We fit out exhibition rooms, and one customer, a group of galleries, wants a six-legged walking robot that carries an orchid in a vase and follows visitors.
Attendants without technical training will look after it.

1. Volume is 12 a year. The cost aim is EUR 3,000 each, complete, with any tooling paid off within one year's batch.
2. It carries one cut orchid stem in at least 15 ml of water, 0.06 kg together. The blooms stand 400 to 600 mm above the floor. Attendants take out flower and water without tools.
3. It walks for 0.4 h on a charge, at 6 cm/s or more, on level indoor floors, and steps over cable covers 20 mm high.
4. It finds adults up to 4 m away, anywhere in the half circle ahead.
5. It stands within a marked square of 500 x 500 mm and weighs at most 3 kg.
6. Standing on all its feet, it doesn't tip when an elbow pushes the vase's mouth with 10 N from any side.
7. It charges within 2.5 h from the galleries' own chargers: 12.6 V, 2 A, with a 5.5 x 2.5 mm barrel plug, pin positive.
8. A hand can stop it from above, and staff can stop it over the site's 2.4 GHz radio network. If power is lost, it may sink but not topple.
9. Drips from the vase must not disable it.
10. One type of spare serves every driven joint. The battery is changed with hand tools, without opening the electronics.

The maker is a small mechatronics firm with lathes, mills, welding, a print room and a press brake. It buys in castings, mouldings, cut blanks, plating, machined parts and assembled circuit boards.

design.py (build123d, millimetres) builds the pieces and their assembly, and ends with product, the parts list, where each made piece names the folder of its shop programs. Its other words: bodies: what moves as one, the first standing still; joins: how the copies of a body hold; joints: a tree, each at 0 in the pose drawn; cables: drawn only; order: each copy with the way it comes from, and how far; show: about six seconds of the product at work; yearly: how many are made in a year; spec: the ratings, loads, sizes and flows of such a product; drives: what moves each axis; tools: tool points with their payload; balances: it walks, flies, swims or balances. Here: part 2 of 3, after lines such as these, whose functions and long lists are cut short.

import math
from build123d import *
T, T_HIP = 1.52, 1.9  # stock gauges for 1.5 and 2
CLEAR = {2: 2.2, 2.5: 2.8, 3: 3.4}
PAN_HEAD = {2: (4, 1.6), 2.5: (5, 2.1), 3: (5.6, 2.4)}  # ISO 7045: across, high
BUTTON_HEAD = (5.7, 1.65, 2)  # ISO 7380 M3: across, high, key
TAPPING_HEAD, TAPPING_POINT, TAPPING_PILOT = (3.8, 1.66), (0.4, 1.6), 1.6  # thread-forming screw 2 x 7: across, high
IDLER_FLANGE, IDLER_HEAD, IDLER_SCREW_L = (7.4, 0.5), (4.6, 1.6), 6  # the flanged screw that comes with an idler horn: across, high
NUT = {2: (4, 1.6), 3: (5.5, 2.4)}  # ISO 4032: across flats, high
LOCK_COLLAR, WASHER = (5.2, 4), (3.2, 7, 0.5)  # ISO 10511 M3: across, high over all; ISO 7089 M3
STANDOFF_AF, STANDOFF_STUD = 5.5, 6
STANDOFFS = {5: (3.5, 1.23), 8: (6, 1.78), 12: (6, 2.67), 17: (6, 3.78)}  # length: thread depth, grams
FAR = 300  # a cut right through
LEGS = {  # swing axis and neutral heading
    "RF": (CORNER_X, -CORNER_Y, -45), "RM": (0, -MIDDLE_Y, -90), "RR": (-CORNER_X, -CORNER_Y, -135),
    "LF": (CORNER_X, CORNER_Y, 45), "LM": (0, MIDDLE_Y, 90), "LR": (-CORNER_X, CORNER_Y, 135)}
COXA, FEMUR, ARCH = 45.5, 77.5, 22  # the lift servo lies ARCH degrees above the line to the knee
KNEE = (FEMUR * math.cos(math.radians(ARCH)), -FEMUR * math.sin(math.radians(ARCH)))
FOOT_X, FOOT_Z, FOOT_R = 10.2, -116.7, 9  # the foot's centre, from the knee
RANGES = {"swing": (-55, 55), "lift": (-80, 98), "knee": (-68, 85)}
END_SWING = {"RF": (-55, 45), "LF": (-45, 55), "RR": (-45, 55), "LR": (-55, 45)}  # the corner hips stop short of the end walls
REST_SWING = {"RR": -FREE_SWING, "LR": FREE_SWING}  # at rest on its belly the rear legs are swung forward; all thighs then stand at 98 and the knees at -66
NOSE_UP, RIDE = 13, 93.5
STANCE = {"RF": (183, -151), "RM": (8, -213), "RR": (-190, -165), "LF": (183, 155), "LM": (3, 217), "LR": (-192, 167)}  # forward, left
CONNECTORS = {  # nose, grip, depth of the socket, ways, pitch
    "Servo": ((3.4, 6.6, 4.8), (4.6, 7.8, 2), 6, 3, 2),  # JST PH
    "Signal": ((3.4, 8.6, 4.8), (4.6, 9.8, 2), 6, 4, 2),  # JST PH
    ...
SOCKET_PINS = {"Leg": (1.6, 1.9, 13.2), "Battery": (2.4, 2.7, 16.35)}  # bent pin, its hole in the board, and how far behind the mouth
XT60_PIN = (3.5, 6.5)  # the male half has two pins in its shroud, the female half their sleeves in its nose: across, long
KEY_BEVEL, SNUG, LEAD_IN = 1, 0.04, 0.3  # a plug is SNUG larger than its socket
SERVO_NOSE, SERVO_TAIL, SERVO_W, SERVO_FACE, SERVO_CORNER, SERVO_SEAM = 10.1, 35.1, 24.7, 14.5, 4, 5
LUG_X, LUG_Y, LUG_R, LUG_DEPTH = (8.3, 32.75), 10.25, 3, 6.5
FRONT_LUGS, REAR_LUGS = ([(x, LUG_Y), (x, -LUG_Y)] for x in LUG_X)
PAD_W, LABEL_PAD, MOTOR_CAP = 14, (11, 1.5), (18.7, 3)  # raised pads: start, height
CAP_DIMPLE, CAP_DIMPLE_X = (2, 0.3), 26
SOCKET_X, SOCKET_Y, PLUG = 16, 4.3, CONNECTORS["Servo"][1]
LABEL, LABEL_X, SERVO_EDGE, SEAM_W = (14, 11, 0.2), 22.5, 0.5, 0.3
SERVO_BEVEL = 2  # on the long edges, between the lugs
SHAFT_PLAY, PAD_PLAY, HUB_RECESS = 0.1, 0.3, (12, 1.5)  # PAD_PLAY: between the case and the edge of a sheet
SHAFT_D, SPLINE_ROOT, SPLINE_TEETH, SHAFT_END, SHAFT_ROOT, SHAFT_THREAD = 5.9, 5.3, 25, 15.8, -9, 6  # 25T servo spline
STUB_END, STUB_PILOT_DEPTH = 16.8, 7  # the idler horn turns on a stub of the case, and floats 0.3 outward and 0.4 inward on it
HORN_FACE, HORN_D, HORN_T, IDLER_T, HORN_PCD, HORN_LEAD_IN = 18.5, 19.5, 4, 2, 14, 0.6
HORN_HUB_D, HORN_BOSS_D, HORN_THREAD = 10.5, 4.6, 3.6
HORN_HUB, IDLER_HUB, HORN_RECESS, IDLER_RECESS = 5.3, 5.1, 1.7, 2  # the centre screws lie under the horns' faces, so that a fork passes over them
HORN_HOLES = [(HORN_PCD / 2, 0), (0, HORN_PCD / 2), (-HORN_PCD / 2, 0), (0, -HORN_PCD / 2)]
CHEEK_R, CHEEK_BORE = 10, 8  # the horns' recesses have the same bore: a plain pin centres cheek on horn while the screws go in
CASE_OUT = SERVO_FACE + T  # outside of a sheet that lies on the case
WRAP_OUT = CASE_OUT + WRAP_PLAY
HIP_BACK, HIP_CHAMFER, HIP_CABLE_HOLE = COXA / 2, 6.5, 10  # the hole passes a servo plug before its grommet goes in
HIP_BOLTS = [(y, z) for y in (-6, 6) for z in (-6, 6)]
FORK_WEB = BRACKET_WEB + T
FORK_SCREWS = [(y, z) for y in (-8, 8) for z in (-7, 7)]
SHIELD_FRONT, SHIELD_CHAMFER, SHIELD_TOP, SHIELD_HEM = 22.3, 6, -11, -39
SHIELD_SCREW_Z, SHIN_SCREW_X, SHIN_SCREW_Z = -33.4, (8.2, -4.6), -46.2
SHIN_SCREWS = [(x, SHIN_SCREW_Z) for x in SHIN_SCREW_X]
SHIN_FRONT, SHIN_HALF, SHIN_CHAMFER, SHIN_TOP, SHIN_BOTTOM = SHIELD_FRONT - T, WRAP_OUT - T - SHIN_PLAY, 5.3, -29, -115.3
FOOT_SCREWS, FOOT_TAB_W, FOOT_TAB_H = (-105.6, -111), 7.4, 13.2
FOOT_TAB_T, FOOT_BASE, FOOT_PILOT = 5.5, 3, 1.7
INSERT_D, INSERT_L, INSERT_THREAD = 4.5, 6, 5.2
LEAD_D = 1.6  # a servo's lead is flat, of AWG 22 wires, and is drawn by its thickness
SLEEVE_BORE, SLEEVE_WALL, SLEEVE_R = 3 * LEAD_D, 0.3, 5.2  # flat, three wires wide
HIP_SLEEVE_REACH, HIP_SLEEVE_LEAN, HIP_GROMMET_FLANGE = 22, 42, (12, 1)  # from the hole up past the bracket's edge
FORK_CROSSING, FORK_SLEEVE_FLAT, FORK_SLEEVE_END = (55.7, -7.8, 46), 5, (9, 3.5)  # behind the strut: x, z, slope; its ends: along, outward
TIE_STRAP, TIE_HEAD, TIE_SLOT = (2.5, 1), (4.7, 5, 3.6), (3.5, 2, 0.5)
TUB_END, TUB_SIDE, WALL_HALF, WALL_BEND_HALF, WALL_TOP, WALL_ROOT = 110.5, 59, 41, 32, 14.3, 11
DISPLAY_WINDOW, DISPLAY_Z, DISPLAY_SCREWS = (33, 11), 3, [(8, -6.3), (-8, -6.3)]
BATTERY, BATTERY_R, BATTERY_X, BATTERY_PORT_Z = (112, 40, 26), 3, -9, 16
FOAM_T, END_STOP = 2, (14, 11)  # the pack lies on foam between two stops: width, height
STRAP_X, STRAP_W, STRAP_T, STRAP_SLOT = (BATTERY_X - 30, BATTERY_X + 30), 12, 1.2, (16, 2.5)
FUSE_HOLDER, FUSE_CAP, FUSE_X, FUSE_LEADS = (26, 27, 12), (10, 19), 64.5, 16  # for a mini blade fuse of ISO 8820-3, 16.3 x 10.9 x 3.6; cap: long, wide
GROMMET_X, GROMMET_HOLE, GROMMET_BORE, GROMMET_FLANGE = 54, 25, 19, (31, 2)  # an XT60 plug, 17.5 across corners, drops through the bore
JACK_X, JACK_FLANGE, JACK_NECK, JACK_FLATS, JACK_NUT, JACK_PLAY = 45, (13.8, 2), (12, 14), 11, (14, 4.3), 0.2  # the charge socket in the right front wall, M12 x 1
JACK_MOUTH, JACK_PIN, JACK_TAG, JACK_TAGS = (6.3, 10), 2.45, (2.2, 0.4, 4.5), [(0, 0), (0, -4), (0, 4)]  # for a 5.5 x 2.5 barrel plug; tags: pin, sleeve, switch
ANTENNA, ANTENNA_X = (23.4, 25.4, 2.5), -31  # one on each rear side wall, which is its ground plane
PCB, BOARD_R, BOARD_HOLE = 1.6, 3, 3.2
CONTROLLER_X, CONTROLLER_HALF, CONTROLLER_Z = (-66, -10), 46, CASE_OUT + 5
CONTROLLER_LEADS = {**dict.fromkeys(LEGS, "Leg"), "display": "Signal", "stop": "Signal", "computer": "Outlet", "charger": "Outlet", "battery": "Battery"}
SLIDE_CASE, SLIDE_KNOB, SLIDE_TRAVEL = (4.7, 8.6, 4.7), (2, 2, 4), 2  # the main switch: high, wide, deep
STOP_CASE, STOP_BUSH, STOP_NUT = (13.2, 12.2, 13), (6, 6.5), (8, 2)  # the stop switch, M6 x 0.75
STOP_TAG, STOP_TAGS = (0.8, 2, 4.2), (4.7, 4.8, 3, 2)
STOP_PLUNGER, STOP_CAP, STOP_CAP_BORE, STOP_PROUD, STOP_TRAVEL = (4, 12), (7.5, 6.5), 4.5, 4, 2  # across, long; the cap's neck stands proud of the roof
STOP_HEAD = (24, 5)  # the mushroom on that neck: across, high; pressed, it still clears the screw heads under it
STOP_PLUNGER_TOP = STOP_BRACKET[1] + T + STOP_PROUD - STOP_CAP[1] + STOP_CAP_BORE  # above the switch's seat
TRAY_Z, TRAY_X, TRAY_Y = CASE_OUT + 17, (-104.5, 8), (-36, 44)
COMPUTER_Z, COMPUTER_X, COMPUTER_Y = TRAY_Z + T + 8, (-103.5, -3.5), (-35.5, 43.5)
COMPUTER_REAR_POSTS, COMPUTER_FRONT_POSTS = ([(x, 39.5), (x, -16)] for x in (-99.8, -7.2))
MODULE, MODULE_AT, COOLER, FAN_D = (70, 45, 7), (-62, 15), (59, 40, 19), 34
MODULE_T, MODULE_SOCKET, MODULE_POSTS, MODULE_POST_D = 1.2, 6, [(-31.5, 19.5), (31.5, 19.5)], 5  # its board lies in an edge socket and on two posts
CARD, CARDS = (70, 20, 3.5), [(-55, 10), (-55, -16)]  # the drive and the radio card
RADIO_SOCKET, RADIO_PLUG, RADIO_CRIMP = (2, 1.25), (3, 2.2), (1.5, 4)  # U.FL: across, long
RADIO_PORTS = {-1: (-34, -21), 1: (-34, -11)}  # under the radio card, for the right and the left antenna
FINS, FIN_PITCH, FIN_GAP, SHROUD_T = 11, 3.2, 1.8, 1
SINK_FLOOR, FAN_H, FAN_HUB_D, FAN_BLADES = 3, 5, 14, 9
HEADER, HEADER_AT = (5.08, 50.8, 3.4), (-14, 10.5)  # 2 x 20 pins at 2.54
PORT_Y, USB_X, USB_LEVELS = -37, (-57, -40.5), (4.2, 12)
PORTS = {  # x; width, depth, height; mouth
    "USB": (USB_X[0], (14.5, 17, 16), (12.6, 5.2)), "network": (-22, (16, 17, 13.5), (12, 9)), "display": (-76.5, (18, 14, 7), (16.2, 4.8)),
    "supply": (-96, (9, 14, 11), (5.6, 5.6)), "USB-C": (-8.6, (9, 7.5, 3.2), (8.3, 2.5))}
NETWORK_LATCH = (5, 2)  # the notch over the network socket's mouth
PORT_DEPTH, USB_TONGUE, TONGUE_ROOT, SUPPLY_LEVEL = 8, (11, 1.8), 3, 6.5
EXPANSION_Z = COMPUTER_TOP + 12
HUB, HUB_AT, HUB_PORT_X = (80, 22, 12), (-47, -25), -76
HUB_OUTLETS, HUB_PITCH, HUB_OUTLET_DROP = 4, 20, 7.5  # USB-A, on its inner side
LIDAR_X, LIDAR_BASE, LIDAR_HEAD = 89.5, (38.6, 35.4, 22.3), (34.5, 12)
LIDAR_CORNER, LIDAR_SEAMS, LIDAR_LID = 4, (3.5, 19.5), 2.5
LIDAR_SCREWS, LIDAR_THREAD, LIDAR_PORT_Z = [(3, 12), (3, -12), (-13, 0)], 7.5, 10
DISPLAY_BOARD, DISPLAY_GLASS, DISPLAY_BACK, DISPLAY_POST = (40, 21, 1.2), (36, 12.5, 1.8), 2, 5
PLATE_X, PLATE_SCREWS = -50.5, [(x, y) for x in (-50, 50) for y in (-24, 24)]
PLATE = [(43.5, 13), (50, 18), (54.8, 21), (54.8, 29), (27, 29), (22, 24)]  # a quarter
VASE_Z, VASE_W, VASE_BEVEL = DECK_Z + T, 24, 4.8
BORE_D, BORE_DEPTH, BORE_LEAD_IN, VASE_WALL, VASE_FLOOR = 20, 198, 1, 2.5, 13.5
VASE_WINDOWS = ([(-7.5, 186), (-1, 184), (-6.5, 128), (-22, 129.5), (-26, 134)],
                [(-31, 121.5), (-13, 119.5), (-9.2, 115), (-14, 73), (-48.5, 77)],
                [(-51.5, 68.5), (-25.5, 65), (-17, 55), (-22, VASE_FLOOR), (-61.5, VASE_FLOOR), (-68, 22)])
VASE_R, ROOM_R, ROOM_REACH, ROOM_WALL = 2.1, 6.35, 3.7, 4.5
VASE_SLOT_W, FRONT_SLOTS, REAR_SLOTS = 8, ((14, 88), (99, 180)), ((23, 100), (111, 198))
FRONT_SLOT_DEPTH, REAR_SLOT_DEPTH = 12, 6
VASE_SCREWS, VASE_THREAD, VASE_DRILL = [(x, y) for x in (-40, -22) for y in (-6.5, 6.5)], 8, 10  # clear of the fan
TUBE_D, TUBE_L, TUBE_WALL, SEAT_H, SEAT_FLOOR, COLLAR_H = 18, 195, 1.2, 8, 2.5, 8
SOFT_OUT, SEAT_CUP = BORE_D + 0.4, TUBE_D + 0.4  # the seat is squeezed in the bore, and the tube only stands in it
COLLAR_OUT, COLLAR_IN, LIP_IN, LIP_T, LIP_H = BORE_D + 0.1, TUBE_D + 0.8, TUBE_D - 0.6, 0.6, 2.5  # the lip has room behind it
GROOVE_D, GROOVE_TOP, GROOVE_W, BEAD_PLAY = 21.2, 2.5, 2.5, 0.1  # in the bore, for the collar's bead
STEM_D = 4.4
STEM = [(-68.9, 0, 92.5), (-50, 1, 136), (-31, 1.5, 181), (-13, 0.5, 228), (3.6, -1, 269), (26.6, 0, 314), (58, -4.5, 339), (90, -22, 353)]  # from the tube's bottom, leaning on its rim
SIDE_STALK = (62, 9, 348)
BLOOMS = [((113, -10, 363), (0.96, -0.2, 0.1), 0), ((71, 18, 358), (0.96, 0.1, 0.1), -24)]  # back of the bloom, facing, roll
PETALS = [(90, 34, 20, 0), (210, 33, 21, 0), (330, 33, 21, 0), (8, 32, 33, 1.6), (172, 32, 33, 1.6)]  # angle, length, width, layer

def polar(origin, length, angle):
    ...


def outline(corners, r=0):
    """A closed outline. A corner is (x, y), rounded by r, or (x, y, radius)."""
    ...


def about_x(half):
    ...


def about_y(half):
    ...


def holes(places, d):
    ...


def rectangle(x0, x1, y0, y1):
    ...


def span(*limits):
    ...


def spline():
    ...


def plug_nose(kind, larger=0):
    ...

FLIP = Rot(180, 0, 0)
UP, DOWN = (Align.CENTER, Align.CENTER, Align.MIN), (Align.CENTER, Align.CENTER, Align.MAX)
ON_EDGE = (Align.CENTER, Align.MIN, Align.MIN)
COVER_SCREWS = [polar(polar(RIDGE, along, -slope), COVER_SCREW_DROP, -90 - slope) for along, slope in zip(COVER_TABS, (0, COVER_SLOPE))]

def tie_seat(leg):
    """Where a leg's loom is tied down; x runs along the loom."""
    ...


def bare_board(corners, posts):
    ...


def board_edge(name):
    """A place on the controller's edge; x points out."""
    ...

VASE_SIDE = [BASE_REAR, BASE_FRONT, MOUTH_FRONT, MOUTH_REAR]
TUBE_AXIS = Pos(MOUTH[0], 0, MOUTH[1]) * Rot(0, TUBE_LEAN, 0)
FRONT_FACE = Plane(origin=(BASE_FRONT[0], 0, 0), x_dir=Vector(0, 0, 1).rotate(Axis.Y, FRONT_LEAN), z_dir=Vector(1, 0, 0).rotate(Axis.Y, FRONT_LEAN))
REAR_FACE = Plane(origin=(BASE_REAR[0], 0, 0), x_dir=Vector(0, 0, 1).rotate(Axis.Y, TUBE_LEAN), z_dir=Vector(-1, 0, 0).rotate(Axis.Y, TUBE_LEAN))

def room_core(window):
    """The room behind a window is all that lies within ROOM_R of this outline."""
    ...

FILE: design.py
def make_vase_frame():
    with BuildPart() as vase:
        with BuildSketch(Plane.XZ):
            add(outline(VASE_SIDE))
        extrude(amount=VASE_W / 2, both=True)
        chamfer(vase.edges().sort_by(SortBy.LENGTH)[-4:], VASE_BEVEL)
        with Locations(TUBE_AXIS):
            CounterSinkHole(BORE_D / 2, BORE_D / 2 + BORE_LEAD_IN, BORE_DEPTH, 90)
            with Locations((0, 0, -GROOVE_TOP)):
                Cylinder(GROOVE_D / 2, GROOVE_W, align=DOWN, mode=Mode.SUBTRACT)
        for window in VASE_WINDOWS:
            with BuildSketch(Plane.XZ):
                add(outline(window, VASE_R))
            extrude(amount=VASE_W, both=True, mode=Mode.SUBTRACT)
            with BuildSketch(Plane.XZ):
                add(room_core(window))
                offset(amount=ROOM_R)
            extrude(amount=VASE_W / 2 - VASE_WALL, both=True, mode=Mode.SUBTRACT)
        for face, slots, depth in ((FRONT_FACE, FRONT_SLOTS, FRONT_SLOT_DEPTH), (REAR_FACE, REAR_SLOTS, REAR_SLOT_DEPTH)):
            with BuildSketch(face):
                for low, high in slots:
                    with Locations(((low + high) / 2, 0)):
                        RectangleRounded(high - low, VASE_SLOT_W, VASE_R)
            extrude(amount=-depth, mode=Mode.SUBTRACT)
        with Locations(*VASE_SCREWS):
            Cylinder(3 / 2, VASE_THREAD, align=UP, mode=Mode.SUBTRACT)
            Cylinder(2.5 / 2, VASE_DRILL, align=UP, mode=Mode.SUBTRACT)
    return vase.part


def make_vase_plate():
    with BuildPart() as plate:
        with BuildSketch():
            with Locations((PLATE_X, 0)):
                add(outline(about_x(about_y(PLATE)), 2))
                add(holes(PLATE_SCREWS, CLEAR[3]), mode=Mode.SUBTRACT)
            add(holes(VASE_SCREWS, CLEAR[3]), mode=Mode.SUBTRACT)
        extrude(amount=T)
    return plate.part


def make_tube_seat():
    """A silicone cup under the tube"""
    with BuildPart() as seat:
        with BuildSketch(Plane.XZ):
            add(outline([(0, 0), (SOFT_OUT / 2, 0, 1), (SOFT_OUT / 2, SEAT_H), (0, SEAT_H)]))
            add(holes([(0, SEAT_FLOOR + SEAT_CUP / 2)], SEAT_CUP), mode=Mode.SUBTRACT)
        revolve(axis=Axis.Z)
    return seat.part


def make_tube_collar():
    """A silicone ring whose bead snaps into the mouth. Its thin lip steadies the tube with about 1 N:
    finger and thumb raise the tube through the lowest windows until its rim can be taken."""
    bead, bead_top = GROOVE_D / 2 - BEAD_PLAY, COLLAR_H - GROOVE_TOP - BEAD_PLAY
    bead_low, wall_in, wall_out = COLLAR_H - GROOVE_TOP - GROOVE_W + BEAD_PLAY, COLLAR_IN / 2, COLLAR_OUT / 2
    with BuildPart() as collar:
        with BuildSketch(Plane.XZ):
            add(outline([(LIP_IN / 2, 0), (LIP_IN / 2 + LIP_T, 0), (wall_in + LIP_T, LIP_H), (wall_out, bead_low), (bead, bead_low + 1), (bead, bead_top),
                         (wall_out, bead_top), (wall_out, COLLAR_H - BORE_LEAD_IN), (BORE_D / 2 + BORE_LEAD_IN, COLLAR_H), (wall_in, COLLAR_H), (wall_in, LIP_H)]))
        revolve(axis=Axis.Z)
    return collar.part


def make_flower_tube():
    with BuildPart() as tube:
        with BuildSketch(Plane.XZ):
            with Locations((0, TUBE_L)):
                SlotOverall(2 * TUBE_L, TUBE_D, rotation=90)
                SlotOverall(2 * (TUBE_L - TUBE_WALL), TUBE_D - 2 * TUBE_WALL, rotation=90, mode=Mode.SUBTRACT)
            add(span(0, TUBE_D, 0, TUBE_L), mode=Mode.INTERSECT)
        revolve(axis=Axis.Z)
    return tube.part


def make_orchid_stem():
    (tip, tip_way, _), (side, side_way, _) = BLOOMS
    with BuildPart() as stem:
        for points, ways, d in (([*STEM, tip], [(0.35, 0, 0.94), tip_way], STEM_D), ([STEM[6], SIDE_STALK, side], [(0, 1, 1), side_way], STEM_D - 1.4)):
            with BuildLine() as path:
                Spline(*points, tangents=ways)
            with BuildSketch(path.line ^ 0):
                Circle(d / 2)
            sweep()
        with Locations(STEM[5]):  # a node
            Sphere(STEM_D / 2 + 0.6)
    return stem.part


def make_orchid_bloom():
    """Three sepals, two petals, the column and the lip; it faces +z."""
    cup, leaf, back = 70, 0.8, 3
    with BuildPart() as bloom:
        Cylinder(2.8, 10, align=UP)
        for angle, length, width, layer in PETALS:
            with BuildPart() as petal:
                with Locations(Pos(*polar((0, 0), length / 3, angle), back + layer + cup) * Rot(90, 0, 0)):
                    Sphere(cup + leaf)
                    Sphere(cup, mode=Mode.SUBTRACT)
                with BuildSketch():
                    with Locations(polar((0, 0), length / 2, angle)):
                        Ellipse(length / 2, width / 2, rotation=angle)
                extrude(amount=cup / 2, mode=Mode.INTERSECT)
        with Locations(Pos(0, -6, 13) * Rot(-60, 0, 0)):
            Sphere(7.5, arc_size2=10, align=None)
            Sphere(6.3, mode=Mode.SUBTRACT)
    return bloom.part


# ================================================================ Bought parts
def make_servo_case():
    nose, half = -SERVO_NOSE, SERVO_W / 2
    plan = outline(about_x([(nose, half - SERVO_CORNER, 2), (nose + SERVO_CORNER, half, 2), (SERVO_TAIL, half, 1.5)]))
    with BuildPart() as case:
        extrude(plan, amount=SERVO_FACE, both=True)
        chamfer(case.edges().filter_by(Plane.XY), SERVO_EDGE)
        with BuildSketch(Plane.XY.offset(SERVO_SEAM), Plane.XY.offset(-SERVO_SEAM)):
            Rectangle(FAR, FAR)
            add(offset(plan, -SEAM_W, mode=Mode.PRIVATE), mode=Mode.SUBTRACT)
        extrude(amount=SEAM_W / 2, both=True, mode=Mode.SUBTRACT)
        with BuildSketch(Plane.YZ.offset(LUG_X[0] + LUG_R)):
            with GridLocations(SERVO_W, 2 * SERVO_FACE, 2, 2):
                RegularPolygon(SERVO_BEVEL, 4)
        extrude(amount=LUG_X[1] - LUG_X[0] - 2 * LUG_R, mode=Mode.SUBTRACT)
        for s, (start, height) in ((1, LABEL_PAD), (-1, MOTOR_CAP)):
            with BuildSketch(Plane.XY.offset(s * SERVO_FACE)):
                add(outline(about_x([(start, PAD_W / 2), (SERVO_TAIL - SERVO_EDGE, PAD_W / 2)]), 1))
            extrude(amount=s * height)
            with BuildSketch(Plane.XY.offset(s * SERVO_FACE)):
                add(holes(FRONT_LUGS + REAR_LUGS, TAPPING_PILOT))
            extrude(amount=-s * LUG_DEPTH, mode=Mode.SUBTRACT)
            with Locations((0, 0, s * SERVO_FACE)):
                Cylinder(HUB_RECESS[0] / 2, 2 * HUB_RECESS[1], mode=Mode.SUBTRACT)
        with Locations((LABEL_X, 0, SERVO_FACE + LABEL_PAD[1])):
            Box(*LABEL, align=DOWN, mode=Mode.SUBTRACT)
        with Locations((CAP_DIMPLE_X, 0, -SERVO_FACE - MOTOR_CAP[1])):
            Cylinder(CAP_DIMPLE[0] / 2, CAP_DIMPLE[1], align=UP, mode=Mode.SUBTRACT)
        with BuildSketch(Plane.XY.offset(-SERVO_FACE)):
            with Locations((SOCKET_X, SOCKET_Y), (SOCKET_X, -SOCKET_Y)):
                add(plug_nose("Servo"))
        extrude(amount=CONNECTORS["Servo"][0][2], mode=Mode.SUBTRACT)
        with Locations((0, 0, -STUB_END)):
            Cylinder(SHAFT_D / 2, STUB_END + SHAFT_ROOT, align=UP)
            Cylinder(TAPPING_PILOT / 2, STUB_PILOT_DEPTH, align=UP, mode=Mode.SUBTRACT)
        with Locations((0, 0, SERVO_FACE)):
            Cylinder((SHAFT_D + SHAFT_PLAY) / 2, SERVO_FACE - SHAFT_ROOT + SHAFT_PLAY, align=DOWN, mode=Mode.SUBTRACT)
    return case.part


def make_servo_output():
    with BuildPart() as shaft:
        extrude(spline(), amount=SHAFT_END, dir=(0, 0, 1))
        with Locations((0, 0, SHAFT_ROOT)):
            Cylinder(SHAFT_D / 2, HORN_FACE - HORN_HUB - SHAFT_ROOT, align=UP)
        with Locations((0, 0, SHAFT_END)):
            Cylinder(3 / 2, SHAFT_THREAD, align=DOWN, mode=Mode.SUBTRACT)
    return shaft.part


def make_horn(driven):
    """Outer face on z = 0; the hub, and on the idler horn the four tapped bosses too, reach further in than the disc."""
    with BuildPart() as horn:
        Cylinder(HORN_D / 2, min(HORN_T if driven else IDLER_T, HORN_THREAD), align=DOWN)
        chamfer(horn.edges().group_by(Axis.Z)[-1], HORN_LEAD_IN)  # a fork slides over this, and the idler horn gives way to its width
        Cylinder(HORN_HUB_D / 2, HORN_HUB if driven else IDLER_HUB, align=DOWN)
        with Locations(*[(x, y, -HORN_LEAD_IN) for x, y in HORN_HOLES]):
            Cylinder(HORN_BOSS_D / 2, HORN_THREAD - HORN_LEAD_IN, align=DOWN)
        with Locations(*HORN_HOLES):
            Hole(2 / 2, HORN_THREAD)
        if driven:
            CounterBoreHole(CLEAR[3] / 2, CHEEK_BORE / 2, HORN_RECESS)
            with BuildSketch(Plane.XY.offset(SHAFT_END - HORN_FACE)):
                add(spline())
            extrude(amount=-HORN_HUB, mode=Mode.SUBTRACT)
        else:
            CounterBoreHole((SHAFT_D + SHAFT_PLAY) / 2, CHEEK_BORE / 2, IDLER_RECESS)
    return horn.part


def xt60_contacts():
    pitch = CONNECTORS["Battery"][4]
    return holes([(0, -pitch / 2), (0, pitch / 2)], XT60_PIN[0])


def make_lead_plug(kind):
    """The grip stands on z = 0, the nose points to -z."""
    nose, grip, _, ways, pitch = CONNECTORS[kind]
    with BuildPart() as plug:
        Box(*grip, align=UP)
        extrude(plug_nose(kind, SNUG), amount=nose[2], dir=(0, 0, -1))
        chamfer(plug.edges().group_by(Axis.Z)[0], LEAD_IN)
        with Locations((0, 0, grip[2])):
            with GridLocations(0, pitch, 1, ways):
                Hole(0.35 * pitch, 1)
        if kind == "Battery":  # female
            with BuildSketch(Plane.XY.offset(-nose[2])):
                add(xt60_contacts())
            extrude(amount=nose[2], mode=Mode.SUBTRACT)
    return plug.part


def make_pack_plug():
    """The male XT60 at the pack's end of the loom; the mouth of its shroud lies on z = 0."""
    nose, grip, _, ways, pitch = CONNECTORS["Battery"]
    with BuildPart() as plug:
        Box(*grip[:2], nose[2] + grip[2], align=UP)
        extrude(plug_nose("Battery"), amount=nose[2], dir=(0, 0, 1), mode=Mode.SUBTRACT)
        with BuildSketch(Plane.XY.offset(nose[2])):
            add(xt60_contacts())
        extrude(amount=-XT60_PIN[1])
        with Locations((0, 0, nose[2] + grip[2])):
            with GridLocations(0, pitch, 1, ways):
                Hole(0.35 * pitch, 1)
    return plug.part


def make_lead_socket(kind):
    """Its mouth lies on z = 0."""
    nose, grip, depth, ways, pitch = CONNECTORS[kind]
    with BuildPart() as socket:
        Box(*grip[:2], depth, align=DOWN)
        if kind in SOCKET_PINS:  # bent pins reach through the board
            pin, _, back = SOCKET_PINS[kind]
            with Locations((0, 0, -back)):
                with GridLocations(0, pitch, 1, ways):
                    Box(pin, pin, back - depth, align=UP)
            with BuildSketch(Plane.YZ.offset(-pin / 2)):
                with Locations((0, -back)):
                    with GridLocations(pitch, 0, ways, 1):
                        Circle(pin / 2 - 0.1)
            extrude(amount=(pin + grip[0]) / 2 + PCB + 1)
        extrude(plug_nose(kind), amount=nose[2], dir=(0, 0, -1), mode=Mode.SUBTRACT)
        if kind == "Battery":  # male
            with BuildSketch(Plane.XY.offset(-nose[2])):
                add(xt60_contacts())
            extrude(amount=XT60_PIN[1])
    return socket.part


BATTERY_PORT = Pos(BATTERY[0] / 2, 0, BATTERY_PORT_Z) * Rot(0, 90, 0)


def make_battery():
    """Its XT60 is the female half, whose live contacts lie shrouded in the nose."""
    with BuildPart() as battery:
        Box(*BATTERY, align=UP)
        fillet(battery.edges(), BATTERY_R)
        with BuildSketch(Plane(BATTERY_PORT)):
            add(plug_nose("Battery", SNUG))
            add(xt60_contacts(), mode=Mode.SUBTRACT)
        extrude(amount=CONNECTORS["Battery"][0][2])
        chamfer(battery.faces().sort_by(Axis.X)[-1].outer_wire().edges(), LEAD_IN)
    return battery.part

def make_fuse_holder():
    """Lies on its flat side under the pack's plug, its cap to the rear and its two leads to the front. To change the fuse, it is drawn forward off its tape."""
    (length, width, height), (cap_length, cap_width) = FUSE_HOLDER, FUSE_CAP
    with BuildPart() as holder:
        Box(length, cap_width, height, align=UP)
        with Locations((cap_length / 2, 0)):
            Box(length - cap_length, width, height, align=UP)
        fillet(holder.edges().filter_by(Axis.Z), 1.5)
    return holder.part


def make_stop_switch():
    """Its seat lies on z = 0."""
    across, length = STOP_BUSH
    with BuildPart() as switch:
        Box(*STOP_CASE, align=DOWN)
        Cylinder(across / 2, length, align=UP)
        chamfer(switch.edges().group_by(Axis.Z)[-1], 0.4)
        with Locations((0, 0, length)):
            Hole((STOP_PLUNGER[0] + SHAFT_PLAY) / 2, length - STOP_PLUNGER_TOP + STOP_PLUNGER[1] + STOP_TRAVEL)
        with Locations((0, 0, -STOP_CASE[2])):
            with GridLocations(*STOP_TAGS):
                Box(*STOP_TAG, align=DOWN)
    return switch.part


def make_stop_plunger():
    with BuildPart() as plunger:
        Cylinder(STOP_PLUNGER[0] / 2, STOP_PLUNGER[1], align=DOWN)
        chamfer(plunger.edges().group_by(Axis.Z)[-1], LEAD_IN)
    return plunger.part


def make_stop_cap():
    """A mushroom for the palm, its bore reamed to the plunger; origin on the plunger's end."""
    with BuildPart() as cap:
        with Locations((0, 0, -STOP_CAP_BORE)):
            Cylinder(STOP_CAP[0] / 2, STOP_CAP[1], align=UP)
        with Locations((0, 0, STOP_CAP[1] - STOP_CAP_BORE)):
            Cylinder(STOP_HEAD[0] / 2, STOP_HEAD[1], align=UP)
        fillet(cap.edges().group_by(Axis.Z)[-1], 2)
        Cylinder((STOP_PLUNGER[0] - SNUG) / 2, STOP_CAP_BORE, align=DOWN, mode=Mode.SUBTRACT)
    return cap.part


def make_charge_socket():
    """Its flange lies on z = 0."""
    with BuildPart() as socket:
        Cylinder(JACK_NECK[0] / 2, JACK_NECK[1], align=DOWN)
        Box(FAR, JACK_FLATS, FAR, mode=Mode.INTERSECT)  # two flats keep it from turning
        Cylinder(JACK_FLANGE[0] / 2, JACK_FLANGE[1], align=UP)
        chamfer(socket.edges().group_by(Axis.Z)[-1], 0.5)
        with Locations((0, 0, JACK_FLANGE[1])):
            Cylinder(JACK_MOUTH[0] / 2, JACK_MOUTH[1], align=DOWN, mode=Mode.SUBTRACT)
            with Locations((0, 0, -1)):
                Cylinder(JACK_PIN / 2, JACK_MOUTH[1], align=DOWN)
        with Locations(*[(x, y, -JACK_NECK[1]) for x, y in JACK_TAGS]):
            Box(*JACK_TAG, align=DOWN)
    return socket.part


def make_antenna():
    """Its self-adhesive back lies on z = 0."""
    with BuildPart() as antenna:
        Box(*ANTENNA, align=UP)
        fillet(antenna.edges().filter_by(Axis.Z), 1)
    return antenna.part


def make_antenna_plug():
    """Its mouth lies on z = 0, and the lead leaves along x."""
    with BuildPart() as plug:
        Cylinder(RADIO_PLUG[0] / 2, RADIO_PLUG[1], align=UP)
        with BuildSketch(Plane.YZ):
            add(span(-RADIO_CRIMP[0] / 2, RADIO_CRIMP[0] / 2, RADIO_PLUG[1] - RADIO_CRIMP[0], RADIO_PLUG[1]))
        extrude(amount=RADIO_CRIMP[1])
        Cylinder((RADIO_SOCKET[0] - SNUG) / 2, RADIO_SOCKET[1], align=UP, mode=Mode.SUBTRACT)
    return plug.part


def make_main_switch():
    """Its face lies on z = 0, and the knob slides along y."""
    high, wide, _ = SLIDE_KNOB
    with BuildPart() as switch:
        Box(*SLIDE_CASE, align=DOWN)
        Box(high + 0.1, wide + SLIDE_TRAVEL, SLIDE_CASE[2] / 2, align=DOWN, mode=Mode.SUBTRACT)
    return switch.part


def make_main_knob():
    high, wide, out = SLIDE_KNOB
    with BuildPart() as knob:
        with Locations((0, 0, out)):
            Box(high, wide, out + SLIDE_CASE[2] / 2, align=DOWN)
        chamfer(knob.edges().group_by(Axis.Z)[-1], 0.2)
    return knob.part


def make_grommet():
    """The sheet's top face lies on z = 0."""
    across, thick = GROMMET_FLANGE
    with BuildPart() as grommet:
        with Locations((0, 0, thick / 2), (0, 0, -T - thick / 2)):
            Cylinder(across / 2, thick)
        fillet(grommet.edges(), 0.4 * thick)
        Cylinder(GROMMET_HOLE / 2, T, align=DOWN)
        Hole(GROMMET_BORE / 2)
    return grommet.part


HIP_SLEEVE_X = HIP_BACK - T_HIP - SLEEVE_R
HIP_SLEEVE_WAY = [(HIP_SLEEVE_X, HIP_SLEEVE_REACH), (HIP_SLEEVE_X, 0), (HIP_BACK + T_HIP + HIP_GROMMET_FLANGE[1], 0)]
FORK_SLEEVE_WAY = about_y([FORK_SLEEVE_END, (FORK_SLEEVE_FLAT, 0)])[::-1]


def sleeve_section(layers, wall=SLEEVE_WALL):
    with BuildSketch() as sketch:
        SlotOverall(SLEEVE_BORE + 2 * wall, layers * LEAD_D + 2 * wall)
    return sketch.sketch


def sleeve_line(corners):
    with BuildLine(Plane.XZ) as middle:
        FilletPolyline(*corners, radius=SLEEVE_R)
    return middle.wire()


def make_sleeve(corners, layers):
    """Shrunk on one or two layers of wires, and bent in the x-z plane."""
    middle = sleeve_line(corners)
    with BuildPart() as sleeve:
        with BuildSketch(Plane(origin=middle @ 0, x_dir=(0, 1, 0), z_dir=middle % 0)):
            add(sleeve_section(layers))
            add(sleeve_section(layers, 0), mode=Mode.SUBTRACT)
        sweep(path=middle)
    return sleeve.part


def make_hip_grommet():
    """Split, so that it goes round the loom once the plugs have passed; its bore is stretched over the sleeve, and grips it. Origin between the webs."""
    across, thick = HIP_GROMMET_FLANGE
    with BuildPart() as grommet:
        with Locations((0, 0, T_HIP + thick / 2), (0, 0, -T_HIP - thick / 2)):
            Cylinder(across / 2, thick)
        fillet(grommet.edges(), 0.3 * thick)
        Cylinder(HIP_CABLE_HOLE / 2, 2 * T_HIP)
        with BuildSketch():
            add(sleeve_section(2))
        extrude(amount=FAR, both=True, mode=Mode.SUBTRACT)
    return grommet.part


def make_loom_tie():
    """Closed round the loom and the bridge between two slots; the loom runs along x, on the sheet's face at z = 0."""
    (wide, thick), half, high = TIE_STRAP, SLEEVE_BORE / 2, 2 * LEAD_D
    with BuildPart() as tie:
        with BuildSketch(Plane.YZ):
            add(outline(rectangle(-half - thick, half + thick, -T - thick, high + thick), thick))
            add(outline(about_y([(half, -T), (half, high, LEAD_D / 2)])), mode=Mode.SUBTRACT)
        extrude(amount=wide / 2, both=True)
        with Locations((0, 0, high)):
            Box(*TIE_HEAD, align=UP)
        fillet(tie.edges().group_by(Axis.Z)[-1], 0.6)
    return tie.part


def make_battery_strap():
    with BuildPart() as strap:
        with BuildSketch(Plane.YZ):
            add(outline(about_y([(BATTERY[1] / 2, -T, 0.3), (BATTERY[1] / 2, FOAM_T + BATTERY[2], BATTERY_R)])))
        extrude(amount=STRAP_W / 2, both=True)
        offset(amount=STRAP_T, openings=strap.faces().filter_by(Axis.X), kind=Kind.INTERSECTION)
    return strap.part


DISPLAY_PORT = Pos(0, DISPLAY_Z, -DISPLAY_BACK - DISPLAY_BOARD[2] - CONNECTORS["Signal"][2]) * FLIP * Rot(0, 0, 90)
LIDAR_PORT = Pos(-LIDAR_BASE[0] / 2, 0, LIDAR_PORT_Z) * Rot(0, -90, 0)


def make_display():
    """Glass toward +z; the two threaded posts bear on z = 0."""
    with BuildPart() as display:
        with Locations((0, 0, -DISPLAY_BACK)):
            Box(*DISPLAY_BOARD, align=DOWN)
        with Locations((0, DISPLAY_Z, -DISPLAY_BACK)):
            Box(*DISPLAY_GLASS, align=UP)
        with Locations(DISPLAY_PORT):
            add(make_lead_socket("Signal"))
        with Locations(*DISPLAY_SCREWS):
            Cylinder(STANDOFF_AF / 2, DISPLAY_POST, align=DOWN)
            Hole(3 / 2)
    return display.part


def make_lidar():
    (length, width, height), (head_d, head_h) = LIDAR_BASE, LIDAR_HEAD
    with BuildPart() as lidar:
        Box(length, width, height, align=UP)
        fillet(lidar.edges().filter_by(Axis.Z), LIDAR_CORNER)
        fillet(lidar.edges().group_by(Axis.Z)[-1], 0.6)
        with BuildSketch(*[Plane.XY.offset(z) for z in LIDAR_SEAMS]):
            Rectangle(length, width)
            RectangleRounded(length - 2 * SEAM_W, width - 2 * SEAM_W, LIDAR_CORNER - SEAM_W, mode=Mode.SUBTRACT)
        extrude(amount=SEAM_W, mode=Mode.SUBTRACT)
        Cylinder(head_d / 2 - 1, height + 0.6, align=UP)
        with Locations((0, 0, height + 0.6)):
            Cylinder(head_d / 2, head_h - 0.6, align=UP)
        fillet(lidar.edges().group_by(Axis.Z)[-1], 1)
        with BuildSketch(Plane.XY.offset(height + head_h - LIDAR_LID)):
            Circle(head_d / 2)
            Circle(head_d / 2 - SEAM_W, mode=Mode.SUBTRACT)
        extrude(amount=SEAM_W, mode=Mode.SUBTRACT)
        with Locations(*LIDAR_SCREWS):
            Cylinder(3 / 2, LIDAR_THREAD, align=UP, mode=Mode.SUBTRACT)
        with BuildSketch(Plane(LIDAR_PORT)):
            add(plug_nose("Serial"))
        extrude(amount=-CONNECTORS["Serial"][0][2], mode=Mode.SUBTRACT)
    return lidar.part


def make_computer_carrier():
    with BuildPart() as carrier:
        add(bare_board(rectangle(*COMPUTER_X, *COMPUTER_Y), COMPUTER_REAR_POSTS + COMPUTER_FRONT_POSTS))
        with Locations((*HEADER_AT, PCB)):
            Box(*HEADER, align=UP)
        with Locations((*MODULE_AT, PCB)):
            with Locations((0, (MODULE_SOCKET - MODULE[1]) / 2)):
                Box(MODULE[0], MODULE_SOCKET, MODULE[2], align=UP)
            with Locations(*MODULE_POSTS):
                Cylinder(MODULE_POST_D / 2, MODULE[2], align=UP)
            with Locations((0, 0, MODULE[2])):
                Box(*MODULE[:2], MODULE_T, align=DOWN)
        with Locations(*CARDS):
            Box(*CARD, align=DOWN)
        with Locations(*[(x, y, -CARD[2]) for x, y in RADIO_PORTS.values()]):
            Cylinder(RADIO_SOCKET[0] / 2, RADIO_SOCKET[1], align=DOWN)
    return carrier.part


def make_computer_cooler():
    length, width, height = COOLER
    with BuildPart() as cooler:
        Box(length, width, height, align=UP)
        with Locations((0, 0, SINK_FLOOR)):
            with GridLocations(0, FIN_PITCH, 1, FINS):
                Box(length, FIN_GAP, height - SINK_FLOOR - SHROUD_T, align=UP, mode=Mode.SUBTRACT)
        with Locations((0, 0, height)):
            Cylinder(FAN_D / 2, FAN_H, align=DOWN, mode=Mode.SUBTRACT)
            Cylinder(FAN_HUB_D / 2, FAN_H, align=DOWN)
            with PolarLocations((FAN_D + FAN_HUB_D) / 4 - 1, FAN_BLADES):
                Box((FAN_D - FAN_HUB_D) / 2, 1, FAN_H, align=DOWN, rotation=(0, 0, 25))
    return cooler.part


def mouth_levels(kind):
    return {"USB": USB_LEVELS, "supply": [SUPPLY_LEVEL]}.get(kind, [PORTS[kind][1][2] / 2])


def mouth_outline(width, height, larger=0):
    """Round for the supply, with round ends for USB-C, and square for the rest."""
    size = width + larger, height + larger
    with BuildSketch() as sketch:
        if width == height:
            Circle(size[0] / 2)
        elif (width, height) == PORTS["USB-C"][2]:
            SlotOverall(*size)
        else:
            Rectangle(*size)
    return sketch.sketch


def make_socket(kind):
    """A socket of the computer, its mouth on y = 0."""
    _, size, mouth = PORTS[kind]
    with BuildPart() as socket:
        Box(*size, align=ON_EDGE)
        if kind == "USB-C":
            fillet(socket.edges().filter_by(Axis.Y), 0.45 * size[2])
        with BuildSketch(Plane.XZ):
            with Locations(*[(0, z) for z in mouth_levels(kind)]):
                add(mouth_outline(*mouth))
            if kind == "network":
                with Locations((0, (size[2] + mouth[1]) / 2)):
                    Rectangle(*NETWORK_LATCH)
        extrude(amount=-min(PORT_DEPTH, size[1] - 1), mode=Mode.SUBTRACT)
        if kind == "USB":
            with Locations(*[(0, PORT_DEPTH, z) for z in USB_LEVELS]):
                Box(USB_TONGUE[0] - SNUG, TONGUE_ROOT, USB_TONGUE[1], align=ON_EDGE, mode=Mode.SUBTRACT)
    return socket.part


def make_usb_tongue():
    with BuildPart() as tongue:
        with BuildSketch():
            add(span(-USB_TONGUE[0] / 2, USB_TONGUE[0] / 2, 0.5 - PORT_DEPTH, TONGUE_ROOT))
        extrude(amount=USB_TONGUE[1])
    return tongue.part


def make_hub():
    with BuildPart() as hub:
        Box(*HUB, align=DOWN)
        fillet(hub.edges().filter_by(Axis.Z), 3)
        with BuildSketch(Plane.XZ.offset(HUB[1] / 2)):
            with Locations((HUB_PORT_X - HUB_AT[0], -HUB[2] / 2)):
                add(mouth_outline(*PORTS["USB-C"][2]))
        extrude(amount=-6, mode=Mode.SUBTRACT)
        with BuildSketch(Plane.XZ.offset(-HUB[1] / 2)):
            with Locations((0, -HUB_OUTLET_DROP)):
                with GridLocations(HUB_PITCH, 0, HUB_OUTLETS, 1):
                    Rectangle(*PORTS["USB"][2])
                    with Locations((0, USB_TONGUE[1] / 2)):
                        Rectangle(*USB_TONGUE, mode=Mode.SUBTRACT)
        extrude(amount=PORT_DEPTH, mode=Mode.SUBTRACT)
    return hub.part


PLUGS = {  # tip (width, height, length), grip (width, height, length, radius), the cable's heading from +y round z, length of its sleeve
    "USB-A": ((*PORTS["USB"][2], PORT_DEPTH), (16, 10, 19, 2), 0, 11), "low USB-A": ((*PORTS["USB"][2], PORT_DEPTH), (16, 7.5, 9.5, 2), -90, 13),
    "supply": ((*PORTS["supply"][2], PORT_DEPTH), (8, 8, 16, 3.5), -28, 13), "display": ((*PORTS["display"][2], PORT_DEPTH), (17, 8, 17, 3), None, 0),
    "USB-C": ((*PORTS["USB-C"][2], 6), (11.5, 7, 14, 2), None, 0), "angled USB-C": ((*PORTS["USB-C"][2], 6), (11.5, 7, 16, 2), 140, 5)}


def plug_exit(kind):
    """Where the cable leaves a plug, along z."""
    _, (_, height, length, _), heading, sleeve = PLUGS[kind]
    if heading is None:
        return Pos(0, 0, length)
    return Pos(0, 0, length - 5) * Rot(0, 0, heading) * Rot(-90, 0, 0) * Pos(0, 0, height / 2 + sleeve)


def make_plug(kind):
    """A moulded plug; its tip points to -z."""
    tip, (*grip, radius), heading, sleeve = PLUGS[kind]
    with BuildPart() as plug:
        Box(*grip, align=UP)
        fillet(plug.edges().filter_by(Axis.Z) + plug.edges().group_by(Axis.Z)[-1], radius)
        with BuildSketch():
            add(mouth_outline(*tip[:2], SNUG))
            if "USB-A" in kind:
                with Locations((0, USB_TONGUE[1] / 2)):
                    Rectangle(USB_TONGUE[0] + 0.2, USB_TONGUE[1] + 0.2, mode=Mode.SUBTRACT)
        extrude(amount=-tip[2])
        if sleeve:
            with Locations(plug_exit(kind)):
                Cylinder(2.6, sleeve + 3, align=DOWN)
                with Locations(*[(0, 0, -k) for k in range(0, sleeve, 2)]):
                    Cylinder(3.3, 1.2, align=DOWN)
    return plug.part


def make_pan_screw(d, length, tapping=False, head=None):
    across, high = head or (TAPPING_HEAD if tapping else PAN_HEAD[d])
    tip_d, tip_length = TAPPING_POINT if tapping else (0.76 * d, 0.12 * d)
    with BuildPart() as screw:
        Cylinder(across / 2, high, align=UP)
        fillet(screw.edges().group_by(Axis.Z)[-1], 0.55 * high)
        Cylinder(d / 2, length - tip_length, align=DOWN)
        with Locations((0, 0, -length)):
            Cone(tip_d / 2, d / 2, tip_length, align=UP)
        with BuildSketch(Plane.XY.offset(high)):
            Rectangle(0.52 * across, 0.13 * across)
            Rectangle(0.13 * across, 0.52 * across)
        extrude(amount=-0.6 * high, mode=Mode.SUBTRACT)
    return screw.part


def make_idler_screw():
    with BuildPart() as screw:
        add(make_pan_screw(2, IDLER_SCREW_L, tapping=True, head=IDLER_HEAD))
        Cylinder(IDLER_FLANGE[0] / 2, IDLER_FLANGE[1], align=UP)
    return screw.part


def make_button_screw(length):
    across, high, key = BUTTON_HEAD
    with BuildPart() as screw:
        Cylinder(across / 2, high, align=UP)
        fillet(screw.edges().group_by(Axis.Z)[-1], high - 0.2)
        Cylinder(3 / 2, length, align=DOWN)
        chamfer(screw.edges().group_by(Axis.Z)[0], 0.36)
        with BuildSketch(Plane.XY.offset(high)):
            RegularPolygon(key / 2, 6, major_radius=False)
        extrude(amount=-1.1, mode=Mode.SUBTRACT)
    return screw.part


def make_nut(d, size=None):
    flats, high = size or NUT[d]
    with BuildPart() as nut:
        with BuildSketch():
            RegularPolygon(flats / 2, 6, major_radius=False)
            Circle(d / 2, mode=Mode.SUBTRACT)
        extrude(amount=high)
    return nut.part


def make_lock_nut():
    with BuildPart() as nut:
        add(make_nut(3))
        Cylinder(LOCK_COLLAR[0] / 2, LOCK_COLLAR[1], align=UP)
        Hole(3 / 2)
    return nut.part


def make_clinch_nut(d, body, shank):
    with BuildPart() as nut:
        Cylinder(body[0] / 2, body[1], align=UP)
        Cylinder(shank[0] / 2, shank[1], align=DOWN)
        Hole(d / 2)
    return nut.part


def make_washer():
    with BuildPart() as washer:
        Cylinder(WASHER[1] / 2, WASHER[2], align=UP)
        Hole(WASHER[0] / 2)
    return washer.part


def make_standoff(length):
    with BuildPart() as standoff:
        with BuildSketch():
            RegularPolygon(STANDOFF_AF / 2, 6, major_radius=False, rotation=30)
        extrude(amount=length)
        Cylinder(3 / 2, STANDOFF_STUD, align=DOWN)
        chamfer(standoff.edges().group_by(Axis.Z)[0], 0.3)
        with Locations((0, 0, length)):
            Cylinder(3 / 2, STANDOFFS[length][0], align=DOWN, mode=Mode.SUBTRACT)
    return standoff.part


def make_insert():
    with BuildPart() as insert:
        Cylinder(INSERT_D / 2, INSERT_L, align=DOWN)
        Hole(3 / 2, INSERT_THREAD)
    return insert.part


CHASSIS = Pos(0, 0, RIDE) * Rot(0, 0, -90) * Rot(0, -NOSE_UP, 0)


def point(frame, *xyz):
    return (frame * Pos(*xyz)).position


def way(frame, *xyz):
    return list((point(frame, *xyz) - frame.position).normalized())


def mount(leg):
    x, y, heading = LEGS[leg]
    return CHASSIS * Pos(x, y, 0) * Rot(0, 0, heading)


def reach(leg, forward, left, up=0):
    """Swing, lift and knee that put the foot on that spot of the floor, or so far above it."""
    x, y, z = point(mount(leg).inverse(), left, -forward, FOOT_R + up)
    out, tibia = math.hypot(x, y) - COXA, math.hypot(FOOT_X, FOOT_Z)
    far = math.hypot(out, z)
    lift = math.atan2(z, out) + math.acos((FEMUR**2 + far**2 - tibia**2) / (2 * FEMUR * far))
    knee = math.acos((FEMUR**2 + tibia**2 - far**2) / (2 * FEMUR * tibia)) - math.pi - math.atan2(FOOT_Z, FOOT_X)
    return dict(zip(RANGES, map(math.degrees, (math.atan2(y, x), lift, knee))))


POSE = {leg: reach(leg, *spot) for leg, spot in STANCE.items()}

# ================================================================ Places, bodies and steps of assembly
PLACES, BODIES, JOINS, JOINTS, DRIVES, CABLES = {}, {"chassis": []}, [], [], [], []


def put(piece, body, *places):
    """Adds copies of a piece to a body, and gives their names."""
    known = PLACES.setdefault(piece, [])
    names = [f"{piece}-{len(known) + k + 1}" for k in range(len(places))]
    known.extend(places)
    BODIES.setdefault(body, []).extend(names)
    return names


def step(names, frame, direction=(0, 0, 1), travel=60):
    return {"put": names, "from": way(frame, *direction), "travel": travel}


def path(names, frame, *moves):
    """A step with several straight moves, from the copies' place outward."""
    return {"put": names, "path": [list(point(frame, *move) - frame.position) for move in moves]}


def fit(piece, body, frame, spots=((0, 0),), travel=60):
    """A step that brings copies in along the frame's z."""
    return step(put(piece, body, *[frame * Pos(x, y) for x, y in spots]), frame, travel=travel)


def joined(done, other, how):
    JOINS.extend([name, other, how] for name in done["put"])
    return done


def group(name, steps, frame, direction, travel=80):
    return [{"group": name, "steps": steps}, step([f"@{name}"], frame, direction, travel)]


def faces(frame, offset):
    """Both faces of a servo or a fork, driven side first, z outward."""
    return frame * Pos(0, 0, offset), frame * FLIP * Pos(0, 0, offset)


def sides(frame, offset, spots):
    """Both outer faces of a leg piece, z outward, each with its spots (x, z)."""
    return [(frame * Rot(90 * s, 0, 0) * Pos(0, 0, offset), [(x, s * z) for x, z in spots]) for s in (1, -1)]


def clinched(piece, body, place, *seats, nut="Clinch nut"):
    """Steps that press nuts into a sheet piece. A seat is a frame on the sheet, z outward, and its spots."""
    sheet = put(piece, body, place)
    return [{"put": sheet}, *[joined(fit(nut, body, frame, spots, 6), sheet[0], "press") for frame, spots in seats]]


def servo(leg, joint, on, moves, case_body, case, horn_body, horn, axis):
    """A servo with its horns, the joint that it makes, and the steps that build it."""
    fixed, output = put("Servo case", case_body, case), put("Servo output", horn_body, horn)
    low, high = (limit - POSE[leg][joint] for limit in (END_SWING[leg] if joint == "swing" and leg in END_SWING else RANGES[joint]))
    JOINTS.append({"name": f"{leg} {joint}", "type": "hinge", "on": on, "moves": moves, "at": list(case.position), "axis": axis, "range": [round(low, 1), round(high, 1)]})
    if joint == "lift" and leg in REST_SWING:  # a rear thigh has its whole lift only beside the rear cover
        JOINTS[-1]["after"] = {f"{leg} swing": round(REST_SWING[leg] - POSE[leg]["swing"], 1)}
    DRIVES.append({"joint": f"{leg} {joint}", "by": fixed + output, "rated": 1.2, "peak": 3.4, "speed": 330})
    driven, idler = faces(horn, HORN_FACE)
    return [{"put": fixed + output}, fit("Driven horn", horn_body, driven), fit("Button screw", horn_body, driven * Pos(0, 0, -HORN_RECESS)),
            fit("Idler horn", horn_body, idler), fit("Idler screw", case_body, faces(case, STUB_END)[1])]


def horn_screws(body, horn, sheet):
    return [fit("Black M2x5 screw", body, face, HORN_HOLES) for face in faces(horn, HORN_FACE + sheet)]


def plugs(body, case, sockets):
    owner = f"Servo case-{PLACES['Servo case'].index(case) + 1}"
    return joined(fit("Servo plug", body, faces(case, SERVO_FACE)[1], [(SOCKET_X, -y) for y in sockets], 8), owner, "press")


def plug_into(kind, owner, frame):
    return joined(fit(f"{kind} plug", "chassis", frame, travel=8), owner, "press")


def cable(d, *runs, finish="black rubber"):
    """Each run is a body, a frame and points in it; a point may carry its direction as three more numbers."""
    stops = [(body, point(frame, *p[:3]), p[3:] and way(frame, *p[3:])) for body, frame, points in runs for p in points]
    chords = [(b[1] - a[1]).normalized() for a, b in zip(stops, stops[1:])]
    between = [list((a + b).normalized()) for a, b in zip([chords[0], *chords], [*chords, chords[-1]])]
    CABLES.append({"d": d, "finish": finish, "through": [[body, list(at), given or mean] for (body, at, given), mean in zip(stops, between)]})


def port(name, z=0):
    """A place on the controller's edge, so far above it; x points out."""
    return Pos(0, 0, CONTROLLER_Z + PCB + z) * board_edge(name)


def mouth(name):
    """The mouth of a lead's socket on the controller; z points out."""
    return CHASSIS * port(name, CONNECTORS[CONTROLLER_LEADS[name]][1][0] / 2) * Rot(0, 90, 0)


def lead_end(frame, kind, heading, y=0):
    """The run of a cable at the back of a plug: heading is 1 where it leaves, -1 where it arrives."""
    return "chassis", frame, [(0, y, CONNECTORS[kind][1][2], 0, 0, heading)]


def beside(points, shift):
    """The same way for a second lead that is tied to the first."""
    return [(*(Vector(p[:3]) + shift), *p[3:]) for p in points]


def in_sleeve(corners, y):
    """A lead's points in a sleeve: at its ends, and where each bend begins and ends."""
    edges = sleeve_line(corners).order_edges()
    return beside([(*edge @ u, *edge % u) for edge, u in [(edges[0], 0), *[(edge, 1) for edge in edges]]], (0, y, 0))


PLUG_TOP = SERVO_FACE + PLUG[2]
LUG_SCREWS = ("Black lug screw", "Bright lug screw")  # driven side, idler side
# On the left side: from the controller to the swing servo, from the controller to the tie, and on into the service loop.
SWING_WAYS = {"F": [(9.5, 23.5, 24.5), (22, 34, 21.5), (36, 40, 19.5), (58, 39, 23), (77, 36, 28.5)], "M": [(-22.5, 59.5, 24.5), (0.5, 60, 24)], "R": [(-83, 31, 25)]}
BUS_WAYS = {"F": [(8.5, 26, 24.5), (20, 37, 22.5), (34, 45, 20.5)], "M": [(-21.5, 67.5, 23), (-4, 47, 27), (8.5, 46.5, 19.5)], "R": [(-81.5, 24.5, 30.5)]}
SWING_LOOPS = {"F": [(74, 37, 22.5)], "M": [(24, 63, 20)], "R": []}
# Between tie and hip sleeve the loom crosses the swing axis, so that it twists there and keeps its length over the whole swing.
HIP_WAY = [(0, 0, 27), (9, 20, 27.5)]  # to the side of the hip that is turned away from the end wall
HIP_SIDE = {"RF": -1, "RM": -1, "RR": 1, "LF": 1, "LM": 1, "LR": -1}
HIP_LOOP = [(31.5, 0, -6, 0, 0, -1), (34.5, 7.5, -22), (42.5, 22, -21.5)]
LIFT_WAY = [(7.5, 26, -4)]
KNEE_SUPPLY_WAY = [(7.5, 28, -4.5), (16, 26.5, 3.5), (44, 24, 4)]
KNEE_BUS_WAY = [(21.5, 24.5, 4), (43, 24.5, 2.5)]
FORK_WAY = [(67, 26.5, -20)]
SHIN_WAY = [(3, 26, -9)]


def swing_socket(leg):
    """Which of the swing servo's two sockets is used: the further one from the side where the other leads pass."""
    return -HIP_SIDE[leg]


def tie_place(leg):
    """The rear looms are tied under the tray, the others on the top plate."""
    return level(TRAY_Z) * tie_seat(leg) * FLIP if leg[1] == "R" else level(CASE_OUT) * tie_seat(leg)


def loom_ties(sheet, *rows):
    """Ties that are threaded through a sheet before it is laid on, and drawn tight once the looms lie in them."""
    return joined({"put": put("Loom tie", "chassis", *[tie_place(leg) for leg in LEGS if leg[1] in rows]), "in_place": "threaded"}, sheet, "tie")

def build_leg(leg):
    """Places one leg. Gives the steps for its swing servo, and those for the rest of it."""
    pose, s = POSE[leg], 1 if leg[0] == "R" else -1  # the driven horns face forward on both sides
    hip_body, thigh_body, shin_body = (f"{leg} {link}" for link in ("hip", "thigh", "shin"))
    hip = mount(leg) * Rot(0, 0, pose["swing"])
    elbow = hip * Pos(COXA, 0, 0)
    thigh = elbow * Rot(0, -pose["lift"] - ARCH, 0)
    knee = thigh * Pos(KNEE[0], 0, KNEE[1])
    shin = knee * Rot(0, ARCH - pose["knee"], 0)
    across, inward, axis = Rot(-90 * s, 0, 0), Rot(0, 180, 0), way(hip, 0, -1, 0)
    swing_case, lift_case, knee_case = mount(leg) * inward, thigh * across, shin * Rot(0, 90, 0) * across

    swing_steps = servo(leg, "swing", "chassis", hip_body, "chassis", swing_case, hip_body, hip * inward, way(hip, 0, 0, 1))

    web = hip * Pos(HIP_BACK, 0, 0) * Rot(0, 90, 0)
    hip_steps = [{"put": put("Hip bracket", hip_body, hip)},
                 step(put("Hip bracket", hip_body, elbow * Rot(90, 0, 180)), hip, (1, 0, 0)),
                 fit("Black M2x6 screw", hip_body, web * Pos(0, 0, T_HIP), HIP_BOLTS),
                 fit("M2 nut", hip_body, web * FLIP * Pos(0, 0, T_HIP), HIP_BOLTS)]

    fork_web = thigh * Pos(FORK_WEB, 0, 0) * Plane.YZ.location
    fork_steps = [{"put": put("Servo bracket", thigh_body, thigh)}, step(put("Thigh fork", thigh_body, thigh), thigh, (1, 0, 0)),
                  fit("Black M2x5 screw", thigh_body, fork_web * FLIP * Pos(0, 0, T), FORK_SCREWS), fit("M2 nut", thigh_body, fork_web * Pos(0, 0, T), FORK_SCREWS)]
    cover_steps = clinched("Thigh cover", thigh_body, thigh, *sides(thigh, T - HORN_FACE, COVER_SCREWS))
    thigh_steps = [*servo(leg, "lift", hip_body, thigh_body, thigh_body, lift_case, hip_body, elbow * across, axis),
                   *group(f"{leg} fork", fork_steps, thigh, (1, 0, 0)),
                   *[fit(piece, thigh_body, face, REAR_LUGS) for piece, face in zip(LUG_SCREWS, faces(lift_case, WRAP_OUT))],
                   *group(f"{leg} cover", cover_steps, thigh, (1, 0, 1)),
                   *[fit("Black M3x5 screw", thigh_body, face, spots) for face, spots in sides(thigh, HORN_FACE + T, COVER_SCREWS)],
                   plugs(thigh_body, lift_case, (SOCKET_Y, -SOCKET_Y))]

    ankle = shin * Pos(FOOT_X, 0, SHIN_BOTTOM)
    foot, insert = put("Foot", shin_body, ankle), put("Foot insert", shin_body, ankle)
    JOINS.append([*foot, *insert, "overmould"])
    foot_steps = [{"put": insert}, step(foot, ankle, (0, 0, -1), 10), fit("Foot bracket", shin_body, ankle),
                  fit("M3 washer", shin_body, ankle * Pos(0, 0, FOOT_BASE)), fit("Bright M3x8 screw", shin_body, ankle * Pos(0, 0, FOOT_BASE + WASHER[2]))]
    channel_steps = clinched("Shin channel", shin_body, shin, (shin * Pos(SHIN_FRONT - T, 0, SHIELD_SCREW_Z) * Rot(0, -90, 0), [(0, 0)]),
                             *sides(shin, T - SHIN_HALF, SHIN_SCREWS), nut="M2.5 clinch nut")
    shield_steps = [{"put": put("Knee shield", shin_body, shin)}, *group(f"{leg} channel", channel_steps, shin, (-1, 0, 0), 50),
                    fit("M2.5 screw", shin_body, shin * Pos(SHIELD_FRONT, 0, SHIELD_SCREW_Z) * Rot(0, 90, 0)),
                    *[fit("M2.5 screw", shin_body, face, spots) for face, spots in sides(shin, WRAP_OUT, SHIN_SCREWS)]]
    shield_lugs = [(y, -x) for x, y in [FRONT_LUGS[0], *REAR_LUGS]]
    shin_steps = [*servo(leg, "knee", thigh_body, shin_body, shin_body, knee_case, thigh_body, knee * across, axis),
                  *group(f"{leg} shield", shield_steps, shin, (0, 0, -1)),
                  *[fit(piece, shin_body, face, spots) for piece, (face, spots) in zip(LUG_SCREWS[::-s], sides(shin, WRAP_OUT, shield_lugs))],
                  *group(f"{leg} foot", foot_steps, shin, (0, 0, -1), 30),
                  *[fit("Foot screw", shin_body, face, spots) for face, spots in sides(shin, SHIN_HALF, [(FOOT_X, z) for z in FOOT_SCREWS])],
                  plugs(shin_body, knee_case, (-s * SOCKET_Y,))]

    def rear(points):  # the leads run on the idler side
        return [(p[0], -s * p[1], p[2], *((p[3], -s * p[4], p[5]) if p[3:] else ())) for p in points]

    def on_chassis(points, z=0):
        return "chassis", CHASSIS, [(x, -s * y, height + z) for x, y, height in points]

    side = HIP_SIDE[leg]
    hip_sleeve = hip * Rot(-side * HIP_SLEEVE_LEAN, 0, 0)
    fork_sleeve = thigh * Pos(FORK_CROSSING[0], -s * (HORN_FACE - LEAD_D / 2 - SLEEVE_WALL), FORK_CROSSING[1]) * Rot(0, FORK_CROSSING[2], 0) * Rot(90 * s, 0, 0)
    hip_guard = [{"put": put("Hip sleeve", hip_body, hip_sleeve), "in_place": "threaded"},
                 fit("Hip grommet", hip_body, hip_sleeve * Pos(HIP_BACK, 0, 0) * Rot(0, 90, 0) * Rot(0, 0, 90), travel=10)]
    joined(hip_guard[0], hip_guard[1]["put"][0], "press")
    joined(hip_guard[1], hip_steps[0]["put"][0], "snap")
    fork_guard = {"put": put("Fork sleeve", thigh_body, fork_sleeve), "in_place": "threaded"}

    def to_thigh(z):
        """From the leg's plug through tie, service loop and hip grommet into the hanging loop; z above the loom's middle."""
        tied = [(x, 0, LEAD_D + (-z if leg[1] == "R" else z), 1, 0, 0) for x in (-TIE_HEAD[0] / 2, TIE_HEAD[0] / 2)]
        return (lead_end(mouth(leg) * Pos(-z, 0, 0), "Leg", 1), on_chassis(BUS_WAYS[leg[1]], z), ("chassis", tie_place(leg), tied), on_chassis(SWING_LOOPS[leg[1]], z),
                (hip_body, hip, [(x, side * y, height + z) for x, y, height in HIP_WAY]), (hip_body, hip_sleeve, in_sleeve(HIP_SLEEVE_WAY, -side * z)),
                (hip_body, hip, beside(rear(HIP_LOOP), (z, 0, 0))))

    def to_knee(z):
        """From behind the fork's strut to the knee servo."""
        return ((thigh_body, fork_sleeve, in_sleeve(FORK_SLEEVE_WAY, s * z)), (thigh_body, thigh, beside(rear(FORK_WAY), (z, 0, z))),
                (shin_body, shin, beside(rear([*SHIN_WAY, (SOCKET_Y, PLUG_TOP, -SOCKET_X, 0, -1, 0)]), (z, 0, 0))))

    # One loom a leg: each servo has its own supply wires from the leg's plug, so that no servo's socket carries another's current.
    lower, upper = -LEAD_D / 2, LEAD_D / 2
    cable(LEAD_D, lead_end(mouth(leg), "Leg", 1, s * 2 * LEAD_D), on_chassis(SWING_WAYS[leg[1]]),
          ("chassis", mount(leg), [(-SOCKET_X, SOCKET_Y * swing_socket(leg), PLUG_TOP, 0, 0, -1)]))
    cable(LEAD_D, *to_thigh(lower), (thigh_body, thigh, rear([*LIFT_WAY, (SOCKET_X, PLUG_TOP, -SOCKET_Y, 0, -1, 0)])))
    cable(LEAD_D, *to_thigh(upper), (thigh_body, thigh, rear(KNEE_SUPPLY_WAY)), *to_knee(upper))
    # The knee's bus wire alone comes from the lift servo's second socket.
    cable(LEAD_D, (thigh_body, thigh, rear([(SOCKET_X, PLUG_TOP, SOCKET_Y, 0, 1, 0), *KNEE_BUS_WAY])), *to_knee(lower))

    return swing_case, swing_steps, [*group(f"{leg} hip", hip_steps, hip, (1, 0, 0)), *horn_screws(hip_body, hip * inward, T_HIP), *hip_guard], [
        *group(f"{leg} thigh", thigh_steps, thigh, (1, 0, 0)), *horn_screws(hip_body, elbow * across, T_HIP), fork_guard,
        *group(f"{leg} shin", shin_steps, shin, (0, 0, -1)), *horn_screws(thigh_body, knee * across, T)]


def level(z):
    return CHASSIS * Pos(0, 0, z)


def on_top(piece, z=0, spots=((0, 0),), travel=60):
    return fit(piece, "chassis", level(z), spots, travel)


def under(z, spots):
    return level(z) * FLIP, [(x, -y) for x, y in spots]


def from_below(piece, z, spots, travel=60):
    return fit(piece, "chassis", *under(z, spots), travel)


FRONT_WALL = CHASSIS * Pos(TUB_END, 0, 0) * Plane.YZ.location
DISPLAY_MOUTH, LIDAR_MOUTH = FRONT_WALL * Pos(0, 0, -T) * DISPLAY_PORT, level(CASE_OUT) * Pos(LIDAR_X, 0) * LIDAR_PORT
BUS_MOUTHS, SERIAL_MOUTHS = (level(EXPANSION_Z + PCB + CONNECTORS[kind][2]) for kind in ("Signal", "Serial"))
